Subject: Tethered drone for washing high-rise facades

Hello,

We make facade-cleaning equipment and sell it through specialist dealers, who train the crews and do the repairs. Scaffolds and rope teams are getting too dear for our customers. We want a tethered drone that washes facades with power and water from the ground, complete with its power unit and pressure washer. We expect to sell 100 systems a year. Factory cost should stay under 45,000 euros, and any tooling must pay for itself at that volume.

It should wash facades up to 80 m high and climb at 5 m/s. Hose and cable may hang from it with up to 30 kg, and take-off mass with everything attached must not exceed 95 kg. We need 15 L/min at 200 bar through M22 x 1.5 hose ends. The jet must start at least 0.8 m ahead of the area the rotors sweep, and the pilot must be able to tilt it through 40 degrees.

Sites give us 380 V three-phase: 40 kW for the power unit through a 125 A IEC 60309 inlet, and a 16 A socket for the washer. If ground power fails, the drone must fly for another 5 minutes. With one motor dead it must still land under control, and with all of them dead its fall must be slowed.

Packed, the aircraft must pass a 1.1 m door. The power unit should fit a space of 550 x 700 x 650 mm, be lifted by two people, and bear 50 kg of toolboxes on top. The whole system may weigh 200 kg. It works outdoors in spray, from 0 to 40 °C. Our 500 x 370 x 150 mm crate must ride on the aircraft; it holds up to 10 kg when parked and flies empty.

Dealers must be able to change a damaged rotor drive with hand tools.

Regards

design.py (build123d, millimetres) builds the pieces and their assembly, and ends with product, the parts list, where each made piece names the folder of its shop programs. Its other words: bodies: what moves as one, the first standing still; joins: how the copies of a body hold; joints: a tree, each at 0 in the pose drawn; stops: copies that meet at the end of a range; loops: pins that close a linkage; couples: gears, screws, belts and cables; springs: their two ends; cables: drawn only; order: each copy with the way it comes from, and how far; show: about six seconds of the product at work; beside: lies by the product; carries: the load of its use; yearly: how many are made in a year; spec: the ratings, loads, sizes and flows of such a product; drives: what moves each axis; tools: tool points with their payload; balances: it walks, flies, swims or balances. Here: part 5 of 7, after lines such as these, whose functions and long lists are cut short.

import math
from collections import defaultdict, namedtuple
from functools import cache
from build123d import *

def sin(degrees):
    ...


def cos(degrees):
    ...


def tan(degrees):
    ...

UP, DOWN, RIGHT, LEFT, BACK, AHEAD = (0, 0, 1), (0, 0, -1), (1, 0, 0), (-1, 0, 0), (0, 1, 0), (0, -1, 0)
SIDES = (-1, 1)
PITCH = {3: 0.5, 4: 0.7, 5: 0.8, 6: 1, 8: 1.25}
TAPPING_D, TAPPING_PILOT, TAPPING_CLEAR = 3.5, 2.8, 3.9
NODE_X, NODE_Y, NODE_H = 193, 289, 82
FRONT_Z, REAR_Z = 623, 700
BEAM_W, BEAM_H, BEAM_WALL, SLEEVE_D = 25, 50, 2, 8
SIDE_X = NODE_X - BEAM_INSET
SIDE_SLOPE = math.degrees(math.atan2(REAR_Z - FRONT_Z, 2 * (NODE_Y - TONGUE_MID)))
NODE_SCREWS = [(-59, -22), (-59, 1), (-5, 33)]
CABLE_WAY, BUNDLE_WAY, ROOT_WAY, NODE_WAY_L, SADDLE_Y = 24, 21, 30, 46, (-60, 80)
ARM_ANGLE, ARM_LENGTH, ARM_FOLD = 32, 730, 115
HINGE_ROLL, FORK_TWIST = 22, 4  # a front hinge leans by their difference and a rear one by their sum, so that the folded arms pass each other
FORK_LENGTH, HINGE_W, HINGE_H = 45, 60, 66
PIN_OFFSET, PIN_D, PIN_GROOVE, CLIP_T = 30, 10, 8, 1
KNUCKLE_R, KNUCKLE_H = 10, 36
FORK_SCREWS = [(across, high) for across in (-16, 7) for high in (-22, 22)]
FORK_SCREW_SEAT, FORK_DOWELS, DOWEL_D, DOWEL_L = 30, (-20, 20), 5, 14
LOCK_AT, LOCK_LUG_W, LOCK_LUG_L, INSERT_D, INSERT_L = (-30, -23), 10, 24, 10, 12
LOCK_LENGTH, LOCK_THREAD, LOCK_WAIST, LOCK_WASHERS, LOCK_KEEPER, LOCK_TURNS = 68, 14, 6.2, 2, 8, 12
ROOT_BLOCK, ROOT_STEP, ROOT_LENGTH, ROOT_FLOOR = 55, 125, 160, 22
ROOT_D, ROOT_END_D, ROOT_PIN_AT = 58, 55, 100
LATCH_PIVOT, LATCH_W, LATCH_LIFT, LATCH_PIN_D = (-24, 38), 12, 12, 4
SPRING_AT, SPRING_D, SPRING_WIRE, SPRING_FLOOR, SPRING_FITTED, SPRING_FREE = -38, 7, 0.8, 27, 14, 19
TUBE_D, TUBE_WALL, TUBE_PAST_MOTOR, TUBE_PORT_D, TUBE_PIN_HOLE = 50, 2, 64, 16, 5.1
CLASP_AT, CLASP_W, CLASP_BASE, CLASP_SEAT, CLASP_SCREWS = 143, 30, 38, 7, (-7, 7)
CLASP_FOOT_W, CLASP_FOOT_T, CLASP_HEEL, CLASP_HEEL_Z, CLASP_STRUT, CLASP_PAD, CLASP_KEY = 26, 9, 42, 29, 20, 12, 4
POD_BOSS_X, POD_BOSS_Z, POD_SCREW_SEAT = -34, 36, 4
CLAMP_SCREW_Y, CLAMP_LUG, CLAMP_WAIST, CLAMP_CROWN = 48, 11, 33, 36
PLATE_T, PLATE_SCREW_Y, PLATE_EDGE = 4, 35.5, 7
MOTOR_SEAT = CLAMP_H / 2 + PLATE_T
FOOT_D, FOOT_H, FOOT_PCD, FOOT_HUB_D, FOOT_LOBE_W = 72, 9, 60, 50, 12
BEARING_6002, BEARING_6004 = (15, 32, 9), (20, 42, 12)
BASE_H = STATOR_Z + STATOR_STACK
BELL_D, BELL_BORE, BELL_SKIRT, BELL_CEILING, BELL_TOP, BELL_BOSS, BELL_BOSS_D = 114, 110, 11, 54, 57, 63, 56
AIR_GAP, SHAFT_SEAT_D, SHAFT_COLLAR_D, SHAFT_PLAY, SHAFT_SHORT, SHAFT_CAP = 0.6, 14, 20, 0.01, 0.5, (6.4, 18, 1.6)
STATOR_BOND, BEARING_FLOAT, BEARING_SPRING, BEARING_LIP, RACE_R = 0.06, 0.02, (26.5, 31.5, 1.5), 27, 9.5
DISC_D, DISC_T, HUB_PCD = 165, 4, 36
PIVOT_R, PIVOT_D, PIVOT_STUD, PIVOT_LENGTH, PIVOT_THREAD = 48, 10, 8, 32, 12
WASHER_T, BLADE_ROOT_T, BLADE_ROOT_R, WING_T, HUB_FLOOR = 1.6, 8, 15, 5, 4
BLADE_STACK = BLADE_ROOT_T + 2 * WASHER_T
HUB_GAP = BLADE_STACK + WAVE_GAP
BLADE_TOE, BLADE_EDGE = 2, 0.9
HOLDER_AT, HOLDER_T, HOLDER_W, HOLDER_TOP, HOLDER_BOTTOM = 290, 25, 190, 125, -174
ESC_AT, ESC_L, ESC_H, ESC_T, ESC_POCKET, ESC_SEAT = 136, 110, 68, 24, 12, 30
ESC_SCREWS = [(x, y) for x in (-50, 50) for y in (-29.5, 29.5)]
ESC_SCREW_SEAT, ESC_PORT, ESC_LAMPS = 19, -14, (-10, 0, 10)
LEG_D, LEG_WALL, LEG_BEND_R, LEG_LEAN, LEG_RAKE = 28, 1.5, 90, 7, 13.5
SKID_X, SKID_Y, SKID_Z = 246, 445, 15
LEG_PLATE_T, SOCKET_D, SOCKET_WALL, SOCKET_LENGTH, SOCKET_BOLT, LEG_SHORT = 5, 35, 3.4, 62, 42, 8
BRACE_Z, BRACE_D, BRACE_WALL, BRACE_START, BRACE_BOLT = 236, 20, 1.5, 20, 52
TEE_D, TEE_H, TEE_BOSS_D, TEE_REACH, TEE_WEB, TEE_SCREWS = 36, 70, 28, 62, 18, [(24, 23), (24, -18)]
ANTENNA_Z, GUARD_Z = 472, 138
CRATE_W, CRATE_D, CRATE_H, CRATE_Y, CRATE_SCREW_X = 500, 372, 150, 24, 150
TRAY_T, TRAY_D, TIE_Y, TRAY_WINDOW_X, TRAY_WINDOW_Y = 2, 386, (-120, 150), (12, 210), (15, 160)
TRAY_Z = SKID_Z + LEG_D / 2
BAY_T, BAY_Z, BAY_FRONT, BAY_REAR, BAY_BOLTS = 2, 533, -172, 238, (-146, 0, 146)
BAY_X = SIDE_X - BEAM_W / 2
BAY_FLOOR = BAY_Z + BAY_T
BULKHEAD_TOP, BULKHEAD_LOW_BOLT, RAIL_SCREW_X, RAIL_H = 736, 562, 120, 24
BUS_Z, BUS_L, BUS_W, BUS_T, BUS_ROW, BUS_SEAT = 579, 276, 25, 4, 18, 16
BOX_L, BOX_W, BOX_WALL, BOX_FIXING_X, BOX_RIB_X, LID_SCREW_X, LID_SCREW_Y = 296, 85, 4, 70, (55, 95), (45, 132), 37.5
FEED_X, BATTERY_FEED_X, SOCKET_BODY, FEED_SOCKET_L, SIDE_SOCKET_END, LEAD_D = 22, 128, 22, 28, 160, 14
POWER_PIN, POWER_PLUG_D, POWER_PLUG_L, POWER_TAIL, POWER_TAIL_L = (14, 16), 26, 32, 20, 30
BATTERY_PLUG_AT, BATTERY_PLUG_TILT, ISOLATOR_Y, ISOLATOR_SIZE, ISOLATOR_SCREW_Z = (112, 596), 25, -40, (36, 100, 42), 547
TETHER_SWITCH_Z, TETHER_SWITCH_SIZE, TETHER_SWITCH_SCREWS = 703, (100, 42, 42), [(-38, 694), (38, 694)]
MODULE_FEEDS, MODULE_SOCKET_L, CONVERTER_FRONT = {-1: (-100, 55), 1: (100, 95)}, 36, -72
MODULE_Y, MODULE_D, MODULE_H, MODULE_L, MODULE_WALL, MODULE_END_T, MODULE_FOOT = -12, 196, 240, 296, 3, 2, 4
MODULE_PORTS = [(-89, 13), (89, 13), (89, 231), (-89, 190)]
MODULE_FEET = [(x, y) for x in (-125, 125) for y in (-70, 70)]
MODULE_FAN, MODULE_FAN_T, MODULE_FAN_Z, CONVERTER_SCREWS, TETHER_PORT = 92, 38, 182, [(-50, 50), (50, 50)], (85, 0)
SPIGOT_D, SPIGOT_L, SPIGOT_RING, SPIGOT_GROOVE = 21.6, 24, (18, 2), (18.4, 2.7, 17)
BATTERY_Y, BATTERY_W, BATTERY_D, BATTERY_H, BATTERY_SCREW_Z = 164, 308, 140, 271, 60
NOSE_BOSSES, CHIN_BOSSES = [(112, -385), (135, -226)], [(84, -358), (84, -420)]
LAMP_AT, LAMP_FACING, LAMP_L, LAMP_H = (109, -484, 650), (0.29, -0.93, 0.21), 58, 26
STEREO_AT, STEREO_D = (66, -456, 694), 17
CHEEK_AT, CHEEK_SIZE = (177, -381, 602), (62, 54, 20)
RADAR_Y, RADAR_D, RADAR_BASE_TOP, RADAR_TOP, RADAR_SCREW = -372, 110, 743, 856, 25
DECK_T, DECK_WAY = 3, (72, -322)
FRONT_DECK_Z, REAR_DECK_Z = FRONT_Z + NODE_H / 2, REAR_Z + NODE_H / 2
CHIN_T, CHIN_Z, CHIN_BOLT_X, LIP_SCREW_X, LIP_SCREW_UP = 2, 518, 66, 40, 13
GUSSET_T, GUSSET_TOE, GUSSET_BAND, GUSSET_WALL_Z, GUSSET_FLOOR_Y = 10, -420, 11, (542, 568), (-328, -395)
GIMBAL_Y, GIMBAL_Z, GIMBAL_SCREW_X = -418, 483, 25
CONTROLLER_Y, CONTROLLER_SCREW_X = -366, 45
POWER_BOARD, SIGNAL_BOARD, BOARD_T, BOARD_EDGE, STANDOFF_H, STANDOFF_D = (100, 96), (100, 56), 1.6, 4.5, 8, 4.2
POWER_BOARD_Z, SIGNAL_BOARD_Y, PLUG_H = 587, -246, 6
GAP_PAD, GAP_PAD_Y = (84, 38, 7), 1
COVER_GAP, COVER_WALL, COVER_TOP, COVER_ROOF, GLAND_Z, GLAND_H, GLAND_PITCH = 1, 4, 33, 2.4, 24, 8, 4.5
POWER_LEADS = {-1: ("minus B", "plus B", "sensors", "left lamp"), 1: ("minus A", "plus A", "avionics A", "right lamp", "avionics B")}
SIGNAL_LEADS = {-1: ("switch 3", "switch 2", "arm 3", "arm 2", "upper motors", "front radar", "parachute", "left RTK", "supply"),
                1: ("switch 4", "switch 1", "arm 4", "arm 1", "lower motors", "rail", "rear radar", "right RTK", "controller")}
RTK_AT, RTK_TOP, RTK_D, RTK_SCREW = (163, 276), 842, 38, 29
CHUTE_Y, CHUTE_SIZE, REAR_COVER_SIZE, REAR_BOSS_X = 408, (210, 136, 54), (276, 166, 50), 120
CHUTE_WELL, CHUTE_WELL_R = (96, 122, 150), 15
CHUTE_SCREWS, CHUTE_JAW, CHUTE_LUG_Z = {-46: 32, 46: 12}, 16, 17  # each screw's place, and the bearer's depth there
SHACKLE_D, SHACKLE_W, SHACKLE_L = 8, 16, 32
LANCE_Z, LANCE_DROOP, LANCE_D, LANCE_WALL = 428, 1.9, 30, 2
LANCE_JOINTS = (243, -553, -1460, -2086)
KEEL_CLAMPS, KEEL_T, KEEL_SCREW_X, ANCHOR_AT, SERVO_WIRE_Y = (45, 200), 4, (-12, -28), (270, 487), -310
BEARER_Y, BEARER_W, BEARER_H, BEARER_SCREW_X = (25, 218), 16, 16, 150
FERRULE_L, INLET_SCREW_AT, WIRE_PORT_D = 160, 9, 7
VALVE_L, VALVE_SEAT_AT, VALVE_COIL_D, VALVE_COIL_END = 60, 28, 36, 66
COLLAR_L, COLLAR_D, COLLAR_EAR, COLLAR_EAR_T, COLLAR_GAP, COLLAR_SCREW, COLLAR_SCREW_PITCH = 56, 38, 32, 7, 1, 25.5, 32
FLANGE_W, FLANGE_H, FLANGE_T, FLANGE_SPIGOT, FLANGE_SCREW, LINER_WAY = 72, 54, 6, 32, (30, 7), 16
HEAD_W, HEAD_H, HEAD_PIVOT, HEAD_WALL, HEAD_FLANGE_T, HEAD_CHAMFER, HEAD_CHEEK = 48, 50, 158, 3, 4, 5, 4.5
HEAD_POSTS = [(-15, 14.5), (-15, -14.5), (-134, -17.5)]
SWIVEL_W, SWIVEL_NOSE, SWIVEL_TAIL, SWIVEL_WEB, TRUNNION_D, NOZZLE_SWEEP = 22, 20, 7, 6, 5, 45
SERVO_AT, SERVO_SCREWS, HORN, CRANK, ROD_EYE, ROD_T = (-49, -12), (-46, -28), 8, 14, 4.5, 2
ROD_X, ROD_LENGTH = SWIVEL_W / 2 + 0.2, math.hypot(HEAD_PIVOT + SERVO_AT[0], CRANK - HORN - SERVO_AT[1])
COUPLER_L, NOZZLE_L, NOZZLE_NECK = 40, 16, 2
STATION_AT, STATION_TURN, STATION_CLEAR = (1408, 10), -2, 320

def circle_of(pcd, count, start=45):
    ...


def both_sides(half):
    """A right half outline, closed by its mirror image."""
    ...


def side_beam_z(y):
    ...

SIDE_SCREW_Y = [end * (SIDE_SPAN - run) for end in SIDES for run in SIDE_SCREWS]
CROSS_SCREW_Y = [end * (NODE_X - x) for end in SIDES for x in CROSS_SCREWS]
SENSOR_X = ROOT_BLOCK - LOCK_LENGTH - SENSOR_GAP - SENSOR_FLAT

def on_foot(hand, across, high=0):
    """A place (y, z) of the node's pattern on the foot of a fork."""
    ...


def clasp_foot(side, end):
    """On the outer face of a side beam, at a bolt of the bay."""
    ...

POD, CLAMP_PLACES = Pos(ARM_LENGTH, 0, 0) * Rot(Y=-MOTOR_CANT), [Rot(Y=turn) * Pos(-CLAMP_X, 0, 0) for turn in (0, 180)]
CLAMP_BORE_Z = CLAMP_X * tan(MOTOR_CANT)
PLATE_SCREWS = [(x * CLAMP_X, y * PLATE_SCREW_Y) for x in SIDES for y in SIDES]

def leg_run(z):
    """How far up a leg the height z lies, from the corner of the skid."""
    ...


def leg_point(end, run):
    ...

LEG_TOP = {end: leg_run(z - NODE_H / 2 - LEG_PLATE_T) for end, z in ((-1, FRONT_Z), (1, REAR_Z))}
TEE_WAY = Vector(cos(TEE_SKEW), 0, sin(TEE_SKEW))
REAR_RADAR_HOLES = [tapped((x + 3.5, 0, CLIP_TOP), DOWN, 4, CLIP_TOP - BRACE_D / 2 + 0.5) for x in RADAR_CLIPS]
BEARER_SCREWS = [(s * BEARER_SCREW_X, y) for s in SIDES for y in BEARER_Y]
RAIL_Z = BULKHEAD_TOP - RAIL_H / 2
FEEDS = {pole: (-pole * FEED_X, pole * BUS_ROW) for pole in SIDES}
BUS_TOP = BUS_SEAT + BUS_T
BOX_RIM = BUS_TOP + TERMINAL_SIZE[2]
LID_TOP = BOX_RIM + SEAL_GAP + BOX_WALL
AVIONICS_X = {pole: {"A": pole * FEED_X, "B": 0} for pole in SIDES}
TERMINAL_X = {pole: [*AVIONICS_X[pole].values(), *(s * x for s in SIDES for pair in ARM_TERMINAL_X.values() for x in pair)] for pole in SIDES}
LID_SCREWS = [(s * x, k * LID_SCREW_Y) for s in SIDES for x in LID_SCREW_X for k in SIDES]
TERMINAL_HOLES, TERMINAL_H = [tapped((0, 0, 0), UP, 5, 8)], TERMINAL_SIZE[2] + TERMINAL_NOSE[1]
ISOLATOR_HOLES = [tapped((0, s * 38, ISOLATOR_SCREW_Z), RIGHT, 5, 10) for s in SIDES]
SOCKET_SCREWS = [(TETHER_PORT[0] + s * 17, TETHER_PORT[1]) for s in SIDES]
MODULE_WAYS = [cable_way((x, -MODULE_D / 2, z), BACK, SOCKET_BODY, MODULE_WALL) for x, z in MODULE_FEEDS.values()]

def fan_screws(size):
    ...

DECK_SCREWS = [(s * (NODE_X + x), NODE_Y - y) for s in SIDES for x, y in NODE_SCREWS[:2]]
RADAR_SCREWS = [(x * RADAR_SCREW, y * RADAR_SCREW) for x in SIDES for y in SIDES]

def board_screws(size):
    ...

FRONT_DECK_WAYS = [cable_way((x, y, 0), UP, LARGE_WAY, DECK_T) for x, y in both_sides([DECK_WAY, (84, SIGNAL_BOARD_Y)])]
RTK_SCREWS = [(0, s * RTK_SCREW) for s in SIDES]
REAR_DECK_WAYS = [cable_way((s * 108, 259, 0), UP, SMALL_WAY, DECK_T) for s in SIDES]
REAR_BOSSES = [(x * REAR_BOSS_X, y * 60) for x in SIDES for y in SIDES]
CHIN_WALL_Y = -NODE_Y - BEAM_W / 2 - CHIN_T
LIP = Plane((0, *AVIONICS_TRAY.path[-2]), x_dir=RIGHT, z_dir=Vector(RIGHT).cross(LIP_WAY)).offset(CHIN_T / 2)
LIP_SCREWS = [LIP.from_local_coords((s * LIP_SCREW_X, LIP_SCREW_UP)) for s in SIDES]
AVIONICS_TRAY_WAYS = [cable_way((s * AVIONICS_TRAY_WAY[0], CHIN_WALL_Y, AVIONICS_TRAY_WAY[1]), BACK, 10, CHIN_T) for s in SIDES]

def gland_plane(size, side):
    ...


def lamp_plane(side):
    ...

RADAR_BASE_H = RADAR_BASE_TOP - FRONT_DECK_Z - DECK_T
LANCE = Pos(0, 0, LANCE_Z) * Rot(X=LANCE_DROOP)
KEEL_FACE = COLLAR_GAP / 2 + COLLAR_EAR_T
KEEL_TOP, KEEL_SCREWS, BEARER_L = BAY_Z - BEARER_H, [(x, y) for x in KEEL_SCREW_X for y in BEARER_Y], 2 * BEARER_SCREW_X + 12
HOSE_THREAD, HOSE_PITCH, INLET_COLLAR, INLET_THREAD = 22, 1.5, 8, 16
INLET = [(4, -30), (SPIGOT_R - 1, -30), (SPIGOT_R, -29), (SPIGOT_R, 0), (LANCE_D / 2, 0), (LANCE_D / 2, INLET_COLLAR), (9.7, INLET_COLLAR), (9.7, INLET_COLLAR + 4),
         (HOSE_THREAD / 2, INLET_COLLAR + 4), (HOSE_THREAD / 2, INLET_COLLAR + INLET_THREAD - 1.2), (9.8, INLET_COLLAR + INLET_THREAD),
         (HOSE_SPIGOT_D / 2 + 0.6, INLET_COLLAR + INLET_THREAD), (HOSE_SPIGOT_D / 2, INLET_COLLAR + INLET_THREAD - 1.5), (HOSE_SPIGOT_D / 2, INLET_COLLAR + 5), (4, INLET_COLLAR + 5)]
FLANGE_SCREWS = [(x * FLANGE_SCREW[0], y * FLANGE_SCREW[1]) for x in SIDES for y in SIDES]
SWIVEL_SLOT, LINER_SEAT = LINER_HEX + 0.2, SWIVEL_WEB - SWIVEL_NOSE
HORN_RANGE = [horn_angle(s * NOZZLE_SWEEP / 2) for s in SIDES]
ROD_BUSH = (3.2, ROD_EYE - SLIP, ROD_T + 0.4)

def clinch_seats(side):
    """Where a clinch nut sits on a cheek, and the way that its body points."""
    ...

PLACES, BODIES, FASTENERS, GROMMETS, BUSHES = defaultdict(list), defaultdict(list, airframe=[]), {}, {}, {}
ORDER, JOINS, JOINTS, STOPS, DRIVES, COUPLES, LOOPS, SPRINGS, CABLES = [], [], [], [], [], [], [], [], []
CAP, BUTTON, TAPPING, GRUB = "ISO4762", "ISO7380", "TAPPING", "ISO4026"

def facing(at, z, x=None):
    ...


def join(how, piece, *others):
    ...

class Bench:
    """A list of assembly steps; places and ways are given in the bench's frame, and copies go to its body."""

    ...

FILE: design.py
def wire(d, corners, finish="black rubber"):
    """A lead that is laid in straights, with a bend of a little over three diameters' radius at each corner."""
    points = [Vector(p) for _, p in corners]
    legs = [b - a for a, b in zip(points, points[1:])]
    ways = [leg.normalized() for leg in legs]
    wanted = [0, *(3.3 * d * tan(a.get_angle(b) / 2) for a, b in zip(ways, ways[1:])), 0]
    room = [min(1, (leg.length - 0.5) / max(a + b, 0.01)) for leg, a, b in zip(legs, wanted, wanted[1:])]
    through = [(corners[0][0], points[0], ways[0])]
    for k, (a, b) in enumerate(zip(ways, ways[1:]), 1):
        body, back, turn = corners[k][0], wanted[k] * min(room[k - 1:k + 1]), a.get_angle(b)
        middle = (body, points[k] + (b - a) * (back / (2 + 2 * cos(turn / 2))), (a + b).normalized())
        through += [middle] if turn < 8 else [(body, points[k] - a * back, a), *[middle] * (turn > 50), (body, points[k] + b * back, b)]
    through.append((corners[-1][0], points[-1], ways[-1]))
    CABLES.append({"d": d, "finish": finish, "through": [[body, [round(v, 2) for v in p], [round(v, 3) for v in way]] for body, p, way in through]})


air = Bench()
CORNERS = [(1, -1), (-1, -1), (-1, 1), (1, 1)]
NODE_Z = {-1: FRONT_Z, 1: REAR_Z}


def node_place(side, end):
    return Pos(side * NODE_X, end * NODE_Y, NODE_Z[end]) * Rot(X=180 * (end > 0)) * Rot(Y=180 * (side < 0))


def arm_place(side, end):
    way = Vector(side * cos(ARM_ANGLE), end * sin(ARM_ANGLE))
    return facing(Vector(side * NODE_X, end * NODE_Y, NODE_Z[end]) + way * FORK_LENGTH, UP, way)

def hinge_roll(side, end):
    return Rot(X=-side * (HINGE_ROLL + end * FORK_TWIST))


def clasp_place(side, end):
    """On the sleeve of the folded arm's root: z along it, x the way that it opens."""
    hand = -side * end
    folded = arm_place(side, end) * hinge_roll(side, end) * Pos(0, hand * PIN_OFFSET, 0) * Rot(Z=hand * ARM_FOLD)
    return folded * facing((CLASP_AT, -hand * PIN_OFFSET, 0), RIGHT, (0, -hand, 0))


def build_end_frame(bench, end):
    beam = bench.put("Cross beam", Pos(0, end * NODE_Y, NODE_Z[end]) * Rot(Z=-90 * end))
    nodes = [bench.put("Frame node A" if side > 0 else "Frame node B", node_place(side, end), (side, 0, 0), 50) for side in SIDES]
    join("glue", beam, *nodes)
    bench.screws(CAP, 6, BEAM_W, [(x, end * (NODE_Y - BEAM_W / 2), NODE_Z[end]) for x in CROSS_SCREW_Y], (0, end, 0))
    return nodes


def build_frame():
    front_nodes = build_end_frame(air, -1)
    beams, rear = air.at(Pos(0, 0, side_beam_z(0)) * Rot(X=SIDE_SLOPE)), air.aside("rear frame")
    sides = beams.several("Side beam", [Pos(s * SIDE_X, 0, 0) * Rot(Y=180 * (s < 0)) for s in SIDES], BACK, 80)
    for beam, *nodes in zip(sides, front_nodes, build_end_frame(rear, 1)):
        join("glue", beam, *nodes)
    beams.fit(rear, BACK, 80)
    for s in SIDES:
        beams.screws(CAP, 6, BEAM_W, [(s * (SIDE_X + BEAM_W / 2), y, 0) for y in SIDE_SCREW_Y], (-s, 0, 0))
    air.several("Parachute bearer", [Pos(s * CHIN_BOLT_X, 0, REAR_DECK_Z) for s in SIDES], BACK, 30)
    air.several("Beam sleeve", [facing((s * CHIN_BOLT_X, NODE_Y + BEAM_W / 2 - BEAM_WALL, REAR_Z), AHEAD) for s in SIDES], AHEAD, 30)
    air.screws(BUTTON, 5, 40, [(s * CHIN_BOLT_X, NODE_Y - BEAM_W / 2, REAR_Z) for s in SIDES], BACK)


def hoop_place(side):
    return facing((side * SKID_X, 0, SKID_Z), (cos(LEG_LEAN), 0, side * sin(LEG_LEAN)), BACK)


def leg_place(side, end, run, toward):
    """On a leg's axis, z up along it and x as near to the given way as can be."""
    hoop = air.at(hoop_place(side))
    up = Vector(hoop.way((-end * sin(LEG_RAKE), cos(LEG_RAKE), 0)))
    return facing(hoop.point(leg_point(end, run)), up, Vector(toward) - up * up.dot(Vector(toward)))


def build_landing_gear():
    gear, tees, hoops = air.aside("landing gear"), {}, {}
    for side in SIDES:
        half = gear if side < 0 else air.aside("right legs")
        hoops[side] = hoop = half.put("Leg hoop", hoop_place(side))
        for end, guard in ((-1, "Front foot guard"), (1, "Rear foot guard")):
            join("glue", half.put(guard, hoop_place(side) * Rot(Y=180 * (end > 0)), in_place="wound"), hoop)
            tee = half.at(leg_place(side, end, leg_run(BRACE_Z), (-side, 0, 0)))
            tees[side, end] = tee
            join("clamp", tee.put("Brace tee", way=UP, travel=500), hoop)
        antenna = half.at(leg_place(side, -1, leg_run(ANTENNA_Z), (-side, 0, 0)))
        join("clamp", antenna.put("Link antenna", way=UP, travel=160), hoop)
        if side > 0:
            gear.fit(half, RIGHT, 50)
            continue
        for end, sensor in ((-1, "Ground sensor"), (1, "Rear radar")):
            middle = Pos(0, *tees[side, end].point()[1:])
            across = Vector(tees[side, end].way(BACK))
            brace = gear.put("Cross brace", middle * facing((0, 0, 0), Vector(RIGHT).cross(across), RIGHT), RIGHT, 50)
            join("clamp", gear.put(sensor, middle * Pos(6, 0, 0), RIGHT, 300), brace)
        gear.at(middle * Pos(6, 0, 0)).screws(GRUB, 4, 6, [(hole.at[0], 0, BRACE_D / 2 + 6) for hole in REAR_RADAR_HOLES], DOWN)
    for (side, end), tee in tees.items():
        tee = gear.at(tee.frame)
        tee.bolts(BUTTON, 4, 25, [(x, -TEE_WEB / 2, z) for x, z in TEE_SCREWS], BACK, TEE_WEB)
        tee.bolts(BUTTON, 4, 35, [TEE_WAY * BRACE_BOLT - Vector(0, TEE_BOSS_D / 2)], BACK, TEE_BOSS_D)
        socket, top = air.aside(f"leg socket {len(PLACES['Leg socket']) + 1}"), leg_place(side, end, LEG_TOP[end], DOWN)
        plate = socket.put("Leg plate", Pos(0, 0, -(NODE_H + LEG_PLATE_T) / 2) * node_place(side, end))
        join("weld", socket.put("Leg socket", top, DOWN, 30), plate)  # TIG fillet
        gear.at(top).fit(socket, UP, SOCKET_LENGTH)
        gear.at(hoop_place(side)).bolts(BUTTON, 5, 45, [(*leg_point(end, LEG_TOP[end] - SOCKET_BOLT)[:2], side * SOCKET_D / 2)], (0, 0, -side), SOCKET_D)
    tray = gear.at(Pos(0, CRATE_Y, TRAY_Z))
    sheet = tray.put("Crate tray", way=UP, travel=40)
    for side in SIDES:
        for y in TIE_Y:
            join("tie", gear.put("Cable tie", Pos(side * SKID_X, y, SKID_Z) * Rot(Z=180 * (side < 0)), in_place="tied"), hoops[side], sheet)
    tray.put("Crate", Pos(0, 0, TRAY_T), UP, 20)
    tray.bolts(BUTTON, 5, 12, [(s * CRATE_SCREW_X, 0, TRAY_T + 2.5) for s in SIDES], DOWN, TRAY_T + 2.5)
    air.fit(gear, DOWN, 120)
    for side, end in CORNERS:
        air.screws(CAP, 6, 14, [(side * (NODE_X + x), end * (NODE_Y - y), NODE_Z[end] - NODE_H / 2 - LEG_PLATE_T) for x, y in NODE_SCREWS], UP)


BUS_BOX, SOCKETS = facing((0, BAY_FRONT, BUS_Z), AHEAD, RIGHT), {}


def build_bus_box(box):
    case = box.put("Bus box")
    for pole in SIDES:
        SOCKETS["feed", pole] = box.put("Feed socket", Pos(*FEEDS[pole], BUS_SEAT), UP, 55)
        SOCKETS["side", pole] = box.put("Side socket", Pos(0, -BUS_ROW, BUS_SEAT) * Rot(Z=180 * (pole < 0)), (pole, 0, 0), 35)
        join("glue", case, SOCKETS["feed", pole], SOCKETS["side", pole])
        bar = box.aside(f"bus bar {pole + 2}", Pos(0, 0, BUS_SEAT))
        bar.put("Plus bar" if pole > 0 else "Bus bar")
        for x in TERMINAL_X[pole]:
            SOCKETS[x, pole] = bar.put("Bus terminal" if pole < 0 else "Bus fuse" if x in AVIONICS_X[pole].values() else "Arm fuse", Pos(x, pole * BUS_ROW, BUS_T), UP, 10)
        bar.screws(BUTTON, 5, 10, [(x, pole * BUS_ROW, 0) for x in TERMINAL_X[pole]], UP)
        box.fit(bar, UP, 40)
        box.screws(BUTTON, 8, 12, [(x, y, BUS_TOP) for x, y in (FEEDS[pole], (pole * BATTERY_FEED_X, -BUS_ROW))], DOWN)
    box.put("Bus seal", Pos(0, 0, BOX_RIM), UP, 15)
    box.put("Bus lid", way=UP, travel=15)
    box.screws(TAPPING, TAPPING_D, 16, [(x, y, LID_TOP) for x, y in LID_SCREWS], DOWN)


def build_bay():
    tray = air.aside("bay tray")
    tray.put("Bay tray")
    tray.put("Battery switch", Pos(BAY_X, ISOLATOR_Y, 0), RIGHT, 20)
    tray.screws(BUTTON, 5, 10, [(BAY_X - BAY_T, ISOLATOR_Y + hole.at[1], hole.at[2]) for hole in ISOLATOR_HOLES], RIGHT)
    air.fit(tray, DOWN, 200)
    wall = air.aside("bulkhead")
    wall.put("Bulkhead")
    wall.put("Connector rail", Pos(0, BAY_FRONT, RAIL_Z), AHEAD)
    wall.screws(BUTTON, 5, 8, [(s * RAIL_SCREW_X, BAY_FRONT + BAY_T, RAIL_Z) for s in SIDES], AHEAD)
    wall.put("Tether switch", Pos(0, BAY_FRONT + BAY_T, 0), BACK, 20)
    wall.screws(BUTTON, 5, 10, [(x, BAY_FRONT, z) for x, z in TETHER_SWITCH_SCREWS], BACK)
    build_bus_box(box := wall.aside("bus box", BUS_BOX))
    wall.fit(box, AHEAD, 30)
    wall.screws(TAPPING, TAPPING_D, 13, [(s * BOX_FIXING_X, BAY_FRONT + BAY_T, BUS_Z) for s in SIDES], AHEAD)
    air.fit(wall, UP, 220)
    plug_heavy_leads("feed", "side")
    for s in SIDES:
        air.bolts(BUTTON, 5, 12, [(s * (BAY_X - 2 * BAY_T), BAY_BOLTS[0], BULKHEAD_LOW_BOLT)], (s, 0, 0), 2 * BAY_T)
        air.several("Beam sleeve", [facing((s * (BAY_X + BEAM_WALL), y, side_beam_z(y)), (s, 0, 0)) for y in BAY_BOLTS], (s, 0, 0))
        for end, word in ((-1, "Front"), (1, "Rear")):
            air.put(f"{word} {'right' if s > 0 else 'left'} bracket", clasp_foot(s, end), (s, 0, 0), 10)
        for y in BAY_BOLTS:
            sheets = BAY_T * (2 if y == BAY_BOLTS[0] else 1)
            air.bolts(BUTTON, 5, 45 if y else 35, [(s * (BAY_X - sheets), y, side_beam_z(y))], (s, 0, 0), BEAM_W + sheets + (CLASP_FOOT_T if y else 0))
        beams = air.at(Pos(0, 0, side_beam_z(0)) * Rot(X=SIDE_SLOPE))
        join("glue", f"Side beam-{1 + (s > 0)}", *beams.several("Cable saddle", [Pos(s * SIDE_X, y, -BEAM_H / 2) * Rot(Z=180 * (s < 0)) for y in SADDLE_Y], DOWN, 10))
    air.several("Keel bearer", [Pos(0, y, BAY_Z - BEARER_H / 2) for y in BEARER_Y], DOWN, 20)
    air.screws(BUTTON, 5, 12, [(x, y, BAY_FLOOR) for x, y in BEARER_SCREWS], DOWN)
    keel = air.aside("lance keel")
    keel.put("Lance keel")
    keel.put("Tether anchor", facing((KEEL_FACE + KEEL_T, *ANCHOR_AT), RIGHT, UP), RIGHT, 20)
    keel.nuts(8, [(KEEL_FACE, *ANCHOR_AT)], LEFT)
    air.fit(keel, DOWN, 20)
    air.screws(CAP, 5, 16, [(x, y, KEEL_TOP - KEEL_T) for x, y in KEEL_SCREWS], UP)


def build_supply():
    module = air.aside("air module", Pos(0, MODULE_Y, BAY_FLOOR))
    module.put("Module case")
    module.grommets(MODULE_WAYS)
    module.put("Converter", way=RIGHT, travel=MODULE_L + 10)
    for s in SIDES:
        end, face = module.aside(f"module end {s + 2}"), s * (MODULE_L / 2 + MODULE_END_T)
        end.put("Module end", Pos(s * (MODULE_L + MODULE_END_T) / 2, 0, 0))
        # Both fans blow to the left: the right one draws air in, and the left one drives it out.
        end.put("Module fan", facing((s * MODULE_L / 2 - MODULE_FAN_T * (s > 0), 0, MODULE_FAN_Z), RIGHT, BACK), (-s, 0, 0))
        end.screws(BUTTON, 4, 10, [(face, y, MODULE_FAN_Z + z) for y, z in fan_screws(MODULE_FAN)], (-s, 0, 0))
        module.fit(end, (s, 0, 0), 50)
        module.screws(BUTTON, 4, 10, [(face, y, z) for y, z in MODULE_PORTS + CONVERTER_SCREWS], (-s, 0, 0))
    for pole, (x, z) in MODULE_FEEDS.items():
        SOCKETS["module", pole] = module.put("Module socket", facing((x, CONVERTER_FRONT, z), AHEAD), AHEAD, 45)
    module.step([module.copy(piece, Pos(*TETHER_PORT, MODULE_FOOT + z)) for piece, z in (("Tether socket", 0), ("Socket seal", SPIGOT_GROOVE[2]))], DOWN, 30)
    module.screws(BUTTON, 3, 6, [(x, y, MODULE_FOOT - 2) for x, y in SOCKET_SCREWS], UP)
    air.fit(module, UP, 300)
    air.screws(BUTTON, 5, 10, [(x, MODULE_Y + y, BAY_Z) for x, y in MODULE_FEET], UP)
    battery, _ = air.unit([("Battery", None), ("Battery handle", None)], Pos(0, BATTERY_Y, BAY_FLOOR), UP, 260)
    for s in SIDES:
        air.screws(CAP, 5, 12, [(s * BAY_X, BATTERY_Y, BAY_FLOOR + BATTERY_SCREW_Z)], (-s, 0, 0))
        SOCKETS["battery", s] = battery


def power_plugs(pole):
    """The place of each heavy plug of one pole: z out of its socket, x along its lead."""
    x, z = MODULE_FEEDS[pole]
    module = Vector(x, MODULE_Y + CONVERTER_FRONT - MODULE_SOCKET_L, BAY_FLOOR + z)
    feed = (BUS_BOX * Pos(*FEEDS[pole], BUS_SEAT - FEED_SOCKET_L)).position
    jumper = Vector(feed.X - module.X, 0, feed.Z - module.Z)
    return {"module": facing(module, AHEAD, UP if pole > 0 else jumper), "feed": facing(feed, BACK, UP if pole > 0 else -jumper),
            "side": facing((pole * SIDE_SOCKET_END, BAY_FRONT - BUS_SEAT, BUS_Z - BUS_ROW), (pole, 0, 0), BACK),
            "battery": facing((pole * BATTERY_W / 2, *BATTERY_PLUG_AT), (pole, 0, 0), (0, -cos(BATTERY_PLUG_TILT), -sin(BATTERY_PLUG_TILT)))}


def plug_heavy_leads(*names):
    for pole in SIDES:
        for name in names:
            join("press", SOCKETS[name, pole], air.at(power_plugs(pole)[name]).put("Battery plug" if name == "battery" else "Power plug", way=UP, travel=POWER_PIN[1] + 1))


def plug_in():
    plug_heavy_leads("module", "battery")
    for pole in SIDES:
        for x in TERMINAL_X[pole]:
            join("press", SOCKETS[x, pole], air.at(BUS_BOX).put("Bus plug", Pos(x, pole * BUS_ROW, BUS_TOP + TERMINAL_H), UP, 14))


POWER_MOUNT, SIGNAL_MOUNT = facing((0, CHIN_WALL_Y + CHIN_T, POWER_BOARD_Z), AHEAD, RIGHT), Pos(0, SIGNAL_BOARD_Y, FRONT_DECK_Z)


def mount_board(bench, kind, size, leads, sheet, thickness):
    """On four standoffs that are pressed into the sheet, under its sealed cover."""
    join("press", sheet, *bench.several("Standoff", [Pos(x, y, 0) for x, y in board_screws(size)], DOWN, 12))
    join("glue", sheet, bench.put(f"{kind} seal", Pos(0, 0, thickness), UP, 20))
    bench.put(f"{kind} board", Pos(0, 0, STANDOFF_H), UP, 20)
    bench.put(f"{kind} cover", way=UP, travel=35)
    bench.screws(BUTTON, 3, 30, [(x, y, COVER_TOP) for x, y in board_screws(size)], DOWN)
    for side, names in leads.items():
        bench.put(f"Cable gland {len(names)}", gland_plane(size, side).location, (side, 0, 0), 10)


def build_avionics():
    tray = air.aside("avionics")
    sheet = tray.put("Avionics tray")
    tray.grommets(AVIONICS_TRAY_WAYS)
    join("glue", sheet, tray.at(POWER_MOUNT).put("Gap pad", Pos(0, GAP_PAD_Y, CHIN_T), UP, 20))
    mount_board(tray.at(POWER_MOUNT), "Power", POWER_BOARD, POWER_LEADS, sheet, CHIN_T)
    tray.several("Tray gusset", [Pos(s * CHIN_BOLT_X, 0, 0) for s in SIDES], UP, 130)
    tray.screws(BUTTON, 4, 10, [(s * CHIN_BOLT_X, CHIN_WALL_Y + CHIN_T, z) for s in SIDES for z in GUSSET_WALL_Z], AHEAD)
    tray.screws(BUTTON, 4, 10, [(s * CHIN_BOLT_X, y, CHIN_Z) for s in SIDES for y in GUSSET_FLOOR_Y], UP)
    gimbal = tray.at(Pos(0, GIMBAL_Y, GIMBAL_Z))
    parts = gimbal.unit([("Gimbal yoke", None), ("Pilot camera", "camera tilt")], Location(), DOWN, 20)
    gimbal.joint("camera tilt", "airframe", (0, 0, 0), RIGHT, range=[-15, 90])
    DRIVES.append({"joint": "camera tilt", "by": parts, "rated": 0.05, "peak": 0.1, "speed": 90})
    tray.screws(BUTTON, 4, 8, [(s * GIMBAL_SCREW_X, GIMBAL_Y, CHIN_Z + CHIN_T) for s in SIDES], DOWN)
    tray.bolts(BUTTON, 4, 10, LIP_SCREWS, -LIP.z_dir, CHIN_T)  # they only close their holes
    tray.put("Flight controller", Pos(0, CONTROLLER_Y, CHIN_Z + CHIN_T), UP, 130)
    tray.screws(BUTTON, 4, 8, [(s * CONTROLLER_SCREW_X, CONTROLLER_Y, CHIN_Z) for s in SIDES], UP)
    air.fit(tray, AHEAD, 200)
    air.several("Beam sleeve", [facing((s * CHIN_BOLT_X, CHIN_WALL_Y + CHIN_T + BEAM_WALL, FRONT_Z), BACK) for s in SIDES], BACK, 30)
    air.screws(BUTTON, 5, 40, [(s * CHIN_BOLT_X, CHIN_WALL_Y + CHIN_T + BEAM_W, FRONT_Z) for s in SIDES], AHEAD)


def build_nose():
    deck = air.aside("front deck", Pos(0, 0, FRONT_DECK_Z))
    mount_board(Bench(SIGNAL_MOUNT, steps=deck.steps), "Signal", SIGNAL_BOARD, SIGNAL_LEADS, deck.put("Front deck"), DECK_T)
    deck.grommets(FRONT_DECK_WAYS)
    deck.step([deck.copy("Radar base", Pos(0, RADAR_Y, DECK_T)), deck.copy("Radome", Pos(0, RADAR_Y, DECK_T + RADAR_BASE_H))], UP, 20)
    deck.screws(BUTTON, 4, 10, [(x, RADAR_Y + y, 0) for x, y in RADAR_SCREWS], UP)
    air.fit(deck, UP, 200)
    air.screws(CAP, 6, 12, [(x, -y, FRONT_DECK_Z + DECK_T) for x, y in DECK_SCREWS], DOWN)


def build_covers():
    top = air.aside("nose cover")
    cover = top.put("Nose cover")
    for s in SIDES:
        lamp = top.at(lamp_plane(s).location)
        parts = lamp.step([lamp.copy("Twin lamp"), *(lamp.copy("Lamp lens", Pos(k * (LAMP_L - LAMP_H) / 2, 0, 0)) for k in SIDES)], UP, 25)
        join("glue", cover, parts[0], top.put("Stereo camera", facing((s * STEREO_AT[0], *STEREO_AT[1:]), AHEAD), AHEAD, 40))
    air.fit(top, UP, 240)
    air.screws(TAPPING, TAPPING_D, 13, [(x, y, FRONT_DECK_Z) for x, y in both_sides(NOSE_BOSSES)], UP, 200)
    chin = air.aside("chin cover")
    cover = chin.put("Chin cover")
    for s in SIDES:
        join("glue", cover, chin.put("Cheek cap", facing((s * CHEEK_AT[0], *CHEEK_AT[1:]), (s, 0, 0), BACK), (s, 0, 0), 20))
    air.fit(chin, AHEAD, 180)
    air.screws(TAPPING, TAPPING_D, 13, [(x, y, CHIN_Z) for x, y in both_sides(CHIN_BOSSES)], UP)

    tail = air.at(Pos(0, 0, REAR_DECK_Z))
    tail.put("Rear deck", way=UP, travel=80)
    tail.grommets(REAR_DECK_WAYS)
    tail.screws(CAP, 6, 12, [(x, y, DECK_T) for x, y in DECK_SCREWS], DOWN)
    for s in SIDES:
        shackle = tail.at(Pos(s * CHIN_BOLT_X, NODE_Y, CHUTE_LUG_Z) * Rot(Z=180 * (s < 0)))
        shackle.put("Shackle bow", way=UP, travel=30)
        shackle.put("Shackle pin", facing((SHACKLE_W / 2 + SHACKLE_D, 0, 0), RIGHT), RIGHT, 36)
    tail.several("RTK antenna", [Pos(s * RTK_AT[0], RTK_AT[1], DECK_T) for s in SIDES], UP, 80)
    tail.screws(BUTTON, 3, 6, [(s * RTK_AT[0], RTK_AT[1] + y, DECK_T + 3.5) for s in SIDES for _, y in RTK_SCREWS], DOWN)
    tail.put("Parachute", Pos(0, CHUTE_Y, DECK_T), UP, CHUTE_WELL[2] + 80)
    for y, depth in CHUTE_SCREWS.items():
        tail.screws(CAP, 5, depth + DECK_T + 10, [(s * CHIN_BOLT_X, CHUTE_Y + y, -depth) for s in SIDES], UP)
    tail.put("Rear cover", Pos(0, CHUTE_Y, DECK_T), UP, 80)
    tail.screws(TAPPING, TAPPING_D, 13, [(x, CHUTE_Y + y, 0) for x, y in REAR_BOSSES], UP)


def build_motor(motor, rotor):
    """The motor on its plate; returns stator and magnet ring."""
    width = BEARING_6002[2]
    base = motor.put("Motor base")
    stator, turning = motor.put("Stator", way=UP, travel=45), motor.at(body=rotor)
    rings = [("Motor bearing outer", None), ("Motor bearing inner", rotor)]
    lower, _ = motor.unit(rings, Location(), DOWN, 15)
    turning.put("Bearing spacer", Pos(0, 0, width), UP, 45)
    motor.put("Bearing spring", Pos(0, 0, BASE_H - width - BEARING_SPRING[2]), UP, 15)
    motor.unit(rings, Pos(0, 0, BASE_H - width), UP, 15)
    join("press", base, lower)
    join("glue", base, stator)  # retaining compound for 180 C
    bell = motor.aside(f"{rotor} bell", body=rotor)
    cup = bell.put("Motor bell")
    shaft, magnets = bell.put("Motor shaft", way=DOWN, travel=60), bell.put("Magnet ring", way=DOWN, travel=60)
    join("press", cup, shaft, magnets)
    motor.fit(bell, UP, 60)
    turning.put("Shaft cap", Pos(0, 0, -SHAFT_CAP[2]), DOWN, 10)
    turning.screws(BUTTON, 6, 12, [(0, 0, -SHAFT_CAP[2])], UP)
    motor.put("Motor plate", way=DOWN, travel=20)
    motor.screws(CAP, 5, 12, [(x, y, -PLATE_T) for x, y in circle_of(FOOT_PCD, 4)], UP)
    return [stator, magnets]


def build_hub(hub, rotor, blade, flip):
    """Disc, pivots, two folded blades and their clamp; z = 0 lies on the bell."""
    plate, blades = hub.put("Hub disc"), []
    join("press", plate, *hub.several("Blade pivot", [Pos(0, s * PIVOT_R, 0) for s in SIDES], DOWN, 35))
    hub.several("Blade washer", [Pos(0, s * PIVOT_R, DISC_T) for s in SIDES], UP, 30)
    for s, letter in zip(SIDES, "ab"):
        name = f"{rotor} blade {letter}"
        place = Pos(0, s * PIVOT_R, DISC_T + BLADE_STACK / 2) * Rot(Z=180 + s * BLADE_TOE) * Rot(X=180 * flip)
        blades.append((name, s, hub.at(body=name).put(blade, place, UP, 40)))
    washers = hub.several("Blade washer", [Pos(0, s * PIVOT_R, DISC_T + BLADE_STACK - WASHER_T) for s in SIDES], UP, 20)
    hub.several("Wave washer", [Pos(0, s * PIVOT_R, DISC_T + BLADE_STACK) for s in SIDES], UP, 20)
    clamp = hub.put("Blade clamp", Pos(0, 0, DISC_T), UP, 30)
    hub.nuts(PIVOT_STUD, [(0, s * PIVOT_R, DISC_T + HUB_GAP + WING_T) for s in SIDES], UP)
    for (name, s, copy), washer in zip(blades, washers):
        hub.joint(name, rotor, (0, s * PIVOT_R, 0), (0, 0, -s), range=[0, 180 + 2 * BLADE_TOE], holds_by=[washer, copy])
        STOPS.extend({"joint": name, "at": angle, "between": [copy, clamp]} for angle in (0, 180 + 2 * BLADE_TOE))


def unlocked(number):
    return {f"lock {number}": 360 * LOCK_TURNS, f"latch {number}": LATCH_LIFT}

def build_arm(number, side, end):
    hand, name = -side * end, f"arm {number}"
    letter, roll = "A" if hand > 0 else "B", hinge_roll(side, end)
    hinge = air.at(arm_place(side, end) * roll)
    node = f"Frame node {'A' if side > 0 else 'B'}-{1 + (end > 0)}"
    join("press", node, *hinge.several("Fork dowel", [facing((-FORK_LENGTH - DOWEL_L / 2, *on_foot(hand, y)), RIGHT) for y in FORK_DOWELS], RIGHT, 10))
    fork = hinge.put(f"Hinge fork {letter}", way=RIGHT, travel=30)
    hinge.screws(CAP, 6, 30, [(-FORK_SCREW_SEAT, *on_foot(hand, *at)) for at in FORK_SCREWS], LEFT)
    join("glue", fork, hinge.put("Lock sensor", Pos(SENSOR_X, hand * LOCK_AT[0], -HINGE_H / 2), DOWN, 20))
    hinge.bush(fork, (-1, 0, 0), LEFT, BUNDLE_WAY, CABLE_WAY, FORK_LENGTH + NODE_WAY_L - 1)
    lock_at = (hand * LOCK_AT[0], LOCK_AT[1])
    hinge.put("Lock insert", facing((0, *lock_at), LEFT), RIGHT, 15)

    arm = air.aside(name, arm_place(side, end), name)
    knuckle, pin_at = arm.at(roll), (0, hand * PIN_OFFSET)
    root = knuckle.put(f"Arm root {letter}")
    for s in SIDES:
        join("press", root, knuckle.put("Hinge bush", facing((*pin_at, s * KNUCKLE_H / 2), (0, 0, s)), (0, 0, s), 30))
    join("glue", root, knuckle.put("Cable funnel", facing((1, 0, 0), RIGHT), LEFT, 25))
    tube = arm.put("Arm tube", way=RIGHT, travel=ROOT_LENGTH)
    join("glue", tube, root)
    for s in SIDES:
        knuckle.screws(BUTTON, 5, 6, [(ROOT_PIN_AT, *on_foot(hand, 0, s * ROOT_D / 2))], (0, *on_foot(hand, 0, -s)))
    carrier = arm.at(Pos(ARM_LENGTH - ESC_AT, 0, 0))
    sleeve = carrier.put("Controller carrier", way=RIGHT, travel=280)
    join("glue", tube, sleeve)
    for s in SIDES:
        carrier.bush(sleeve, (ESC_PORT, s * ESC_SEAT, 0), (0, -s, 0), TUBE_PORT_D - 3, TUBE_PORT_D, 8)
        place = facing((0, s * ESC_SEAT, 0), (0, s, 0), RIGHT)
        controller = carrier.aside(f"{name} controller {s + 2}", place)
        housing = controller.put("Controller housing")
        board = controller.put("Controller board", way=DOWN, travel=20)
        join("glue", housing, board, controller.put("Status window", way=UP, travel=10))
        join("press", board, controller.put("Controller plug", way=DOWN, travel=12))
        carrier.fit(controller, (0, s, 0), 30)
        carrier.at(place).screws(CAP, 3, 25, [(x, y, ESC_SCREW_SEAT) for x, y in ESC_SCREWS], DOWN)

    pod, saddle = arm.at(POD), arm.at(Pos(ARM_LENGTH, 0, 0))
    for place in CLAMP_PLACES:
        join("clamp", tube, arm.put("Motor clamp", POD * place, RIGHT, 140))
        pod.at(place).screws(BUTTON, 5, 16, [(0, 0, -CLAMP_WAIST)], UP)
        pod.at(place).screws(CAP, 5, 20, [(0, CLAMP_SCREW_Y, CLAMP_BORE_Z + CLAMP_LUG)], DOWN)
    for s in SIDES:
        socket, _ = saddle.unit([("Phase socket", None), ("Phase plug", None)], Rot(X=180 * (s < 0)), (0, s, 0), 30)
        join("glue", tube, socket)
    rotors = {1: f"upper rotor {number}", -1: f"lower rotor {number}"}
    seats = {level: Rot(X=180 * (level < 0)) * Pos(0, 0, MOTOR_SEAT) for level in rotors}
    hinge.joint(name, "airframe", (*pin_at, 0), (0, 0, hand))
    arm_joint = JOINTS[-1]
    for level, rotor in rotors.items():
        motor = pod.aside(f"{rotor} motor", seats[level])
        DRIVES.append({"joint": rotor, "by": build_motor(motor, rotor), "rated": 9, "peak": 15, "speed": 15000})
        pod.fit(motor, (0, 0, level), 40)
        pod.at(seats[level]).screws(CAP, 5, 12, [(x, y, 0) for x, y in PLATE_SCREWS], DOWN)
        pod.joint(rotor, name, (0, 0, level * MOTOR_SEAT), (0, 0, -hand * level))
    join("clamp", tube, pod.put("Pod shell A", way=BACK, travel=100), pod.put("Pod shell B", way=AHEAD, travel=100))
    pod.screws(TAPPING, TAPPING_D, 16, [(POD_BOSS_X, POD_SCREW_SEAT, s * POD_BOSS_Z) for s in SIDES], AHEAD)
    for level, rotor in rotors.items():
        hub = pod.aside(f"{rotor} hub", seats[level] * Pos(0, 0, BELL_BOSS), rotor)
        build_hub(hub, rotor, "Blade CCW" if hand * level < 0 else "Blade CW", level < 0)
        pod.fit(hub, (0, 0, level), 30)
        pod.at(seats[level], rotor).screws(CAP, 5, 16, [(x, y, BELL_BOSS + DISC_T + HUB_FLOOR) for x, y in circle_of(HUB_PCD, 4)], DOWN)
        pod.at(seats[level], rotor).screws(CAP, 6, 16, [(0, 0, BELL_BOSS + DISC_T + HUB_FLOOR)], DOWN)

    hinge.fit(arm, RIGHT, 40)
    pin = hinge.put("Hinge pin", Pos(*pin_at, HINGE_H / 2), UP, 75)
    clip = Pos(*pin_at, -HINGE_H / 2 - 0.05 - CLIP_T) * Rot(Z=-90 * hand)
    join("snap", pin, hinge.put("Pin clip", clip, (0, hand, 0), 20))
    spring = hinge.put("Latch spring", Pos(SPRING_AT, 0, SPRING_FLOOR), UP, 25)
    pivot = (LATCH_PIVOT[0], 0, LATCH_PIVOT[1])
    latch = hinge.at(body=f"latch {number}").put("Latch", way=UP, travel=30, turn={"at": hinge.point(pivot), "axis": hinge.way(AHEAD), "angle": LATCH_LIFT})
    join("press", fork, hinge.put("Latch pin", facing((LATCH_PIVOT[0], -LATCH_W, LATCH_PIVOT[1]), BACK), AHEAD, 26))
    hinge.joint(f"latch {number}", "airframe", pivot, AHEAD, range=[0, LATCH_LIFT])
    SPRINGS.append({"copy": spring, "from": ["airframe", hinge.point((SPRING_AT, 0, SPRING_FLOOR))], "to": [f"latch {number}", hinge.point((SPRING_AT, 0, SPRING_FLOOR + SPRING_FITTED))]})
    hinge.at(body=f"lock {number}").put("Lock screw", facing((ROOT_BLOCK, *lock_at), RIGHT), RIGHT, LOCK_LENGTH + 2)
    hinge.joint(f"lock {number}", "airframe", (0, *lock_at), RIGHT, "screw", pitch=PITCH[8], range=[0, 360 * LOCK_TURNS], comes_out=True)  # off the fork's thread; it stays in the root
    # The rear arm of a side is folded first, then the front one; all blades stay in their holders.
    first = {**unlocked(5 - number), f"arm {5 - number}": ARM_FOLD} if end < 0 else {}
    arm_joint.update(range=[0, ARM_FOLD], after={**first, **unlocked(number)}, holds_by=[latch, root])
    clasp = air.at(clasp_place(side, end))
    clasp.put("Arm clasp", way=RIGHT, travel=10)
    clasp.screws(TAPPING, TAPPING_D, 16, [(CLASP_SEAT - CLASP_BASE, 0, z) for z in CLASP_SCREWS], LEFT)
    STOPS.extend([*({"joint": name, "at": angle, "between": [root, fork]} for angle in (0, ARM_FOLD)), {"joint": f"latch {number}", "at": LATCH_LIFT, "between": [latch, fork]}])


def fit_blade_holder(number, side, end):
    hand, name = -side * end, f"holder {number}"
    holder = air.at(arm_place(side, end) * Pos(ARM_LENGTH - HOLDER_AT, 0, 0), name)
    holder.put("Blade holder", facing((-hand * HOLDER_T / 2, 0, 0), (hand, 0, 0), (0, hand, 0)), (0, -hand, 0), HOLDER_W)
    holder.joint(name, f"arm {number}", (0, 0, 0), (0, -hand, 0), "slide", range=[0, HOLDER_W], loose=True)  # pulled off by hand before flight


HEAD, INLET_END = LANCE * Pos(0, LANCE_JOINTS[-1] - FLANGE_T, 0), LANCE_JOINTS[0] + INLET_COLLAR + INLET_THREAD


def build_head():
    head, servo_place = air.aside("nozzle head", HEAD), Pos(0, *SERVO_AT)
    head.put("Head left")
    servo = head.unit([("Nozzle servo", None), ("Servo horn", "servo horn")], servo_place, RIGHT, 45)
    head.screws(BUTTON, 3, 8, [(-HEAD_W / 2, y, SERVO_AT[1]) for y in SERVO_SCREWS], RIGHT)
    swivel = head.aside("swivel", Pos(0, -HEAD_PIVOT, 0), "nozzle tilt")
    body = swivel.put("Nozzle swivel")
    for s in SIDES:
        join("press", body, swivel.put("Trunnion pin", facing((s * (SWIVEL_SLOT / 2 + 0.1), 0, 0), (s, 0, 0)), (s, 0, 0), 10))
    swivel.put("Liner end", facing((0, LINER_SEAT, 0), BACK, RIGHT), BACK, 55)
    coupler = swivel.put("Quick coupler", facing((0, -SWIVEL_NOSE, 0), AHEAD, RIGHT), AHEAD, 25)
    jet = swivel.unit([("Nozzle", None), ("Nozzle cap", None)], facing((0, -SWIVEL_NOSE - COUPLER_L, 0), AHEAD, RIGHT), AHEAD, 22)
    join("snap", coupler, jet[0])  # a ball lock under a sliding sleeve
    head.fit(swivel, RIGHT, 45)
    horn_pin, crank_pin = Vector(ROD_X, SERVO_AT[0], SERVO_AT[1] + HORN), Vector(ROD_X, -HEAD_PIVOT, CRANK)
    head.at(body="push rod").put("Push rod", facing(horn_pin, RIGHT, crank_pin - horn_pin), RIGHT, 10)
    for name, at in (("servo horn", horn_pin), ("nozzle tilt", crank_pin)):
        eye = head.at(facing((SWIVEL_W / 2, at.Y, at.Z), RIGHT), name)
        eye.put("Rod bush", way=UP, travel=20)
        eye.screws(BUTTON, 3, 6, [(0, 0, ROD_BUSH[2])], DOWN, 20)
    head.put("Head right", way=RIGHT, travel=30)
    head.screws(TAPPING, TAPPING_D, 16, [(4, y, z) for y, z in HEAD_POSTS], LEFT)
    head.joint("servo horn", "airframe", (0, *SERVO_AT), RIGHT, range=HORN_RANGE)
    head.joint("push rod", "servo horn", tuple(horn_pin), RIGHT)
    head.joint("nozzle tilt", "airframe", (0, -HEAD_PIVOT, 0), RIGHT)
    LOOPS.append({"between": ["push rod", "nozzle tilt"], "at": head.point(tuple(crank_pin)), "axis": RIGHT})
    DRIVES.append({"joint": "servo horn", "by": servo, "rated": 0.5, "peak": 1.2, "speed": 300})
    return head


def build_lance():
    lance = air.aside("lance", LANCE)
    tubes = [lance.put("Lance root tube", Pos(0, LANCE_JOINTS[0], 0))]
    lance.bush(tubes[0], (0, SERVO_WIRE_Y, LANCE_D / 2 + 1), DOWN, WIRE_PORT_D - 2, WIRE_PORT_D, LANCE_WALL + 1)
    inlet = lance.aside("lance inlet", facing((0, LANCE_JOINTS[0], 0), BACK, RIGHT))
    inlet.put("Lance inlet")
    inlet.put("Liner end", facing((0, 0, INLET[0][1]), DOWN), DOWN, 30)
    lance.fit(inlet, BACK, 55)
    for s in SIDES:
        lance.screws(BUTTON, 3, 6, [(s * LANCE_D / 2, LANCE_JOINTS[0] - INLET_SCREW_AT, 0)], (-s, 0, 0))

    def collar(y, gripped, closed):
        pair = lance.at(Pos(0, y, 0) * Rot(Y=90 * closed))
        for s in SIDES:
            join("clamp", pair.put("Collar half", Rot(Y=180 * (s < 0)), (s, 0, 0), 25), *gripped)
        for s in (-1, 1)[:1 + closed]:
            pair.screws(CAP, 5, 16, [(s * KEEL_FACE, k * COLLAR_SCREW_PITCH / 2, s * COLLAR_SCREW) for k in SIDES], (-s, 0, 0))

    for y in KEEL_CLAMPS:
        collar(y, tubes[:1], False)
    for y, piece in zip(LANCE_JOINTS[1:], ("Lance middle tube", "Lance front tube")):
        join("glue", tubes[-1], lance.put("Lance ferrule", facing((0, y + FERRULE_L / 2, 0), AHEAD), AHEAD, FERRULE_L / 2 + 5))
        tubes.append(lance.put(piece, Pos(0, y, 0), AHEAD, FERRULE_L / 2 + 5))
        collar(y, tubes[-2:], True)
    tip = Bench(HEAD, steps=lance.steps)
    flange = tip.put("Head flange", facing((0, 0, 0), BACK, RIGHT), AHEAD, FLANGE_SPIGOT + 5)
    join("glue", tubes[-1], flange)
    tip.bush(flange, (0, 0, 0), BACK, LINER_WAY, LINER_WAY + 3, FLANGE_T + FLANGE_SPIGOT + 1)
    tip.fit(build_head(), AHEAD, 20)
    tip.screws(CAP, 4, 10, [(x, -HEAD_FLANGE_T, z) for x, z in FLANGE_SCREWS], BACK)
    mount = air.at(LANCE)
    mount.fit(lance, LEFT, 40)
    mount.screws(CAP, 5, 20, [(KEEL_FACE + KEEL_T, y + k * COLLAR_SCREW_PITCH / 2, COLLAR_SCREW) for y in KEEL_CLAMPS for k in SIDES], LEFT)
    mount.put("Water valve", facing((0, INLET_END, 0), BACK, RIGHT), BACK, 15)
    mount.put("Hose nut", facing((0, INLET_END + VALVE_L, 0), BACK), BACK, 15)


STATION = Pos(*STATION_AT, 0) * Rot(Z=STATION_TURN)


def shaft_place(side, x, at):
    """On an axis across the station, z pointing outward and y up."""
    return facing((side * x, *at), (side, 0, 0), (0, side, 0))


def cheek_with_nuts(station, piece, side):
    cheek = station.aside(piece.lower())
    sheet = cheek.put(piece)
    join("press", sheet, *(cheek.put("Clinch nut", facing(at, way), way, 5) for at, way in clinch_seats(side)))
    return cheek, sheet
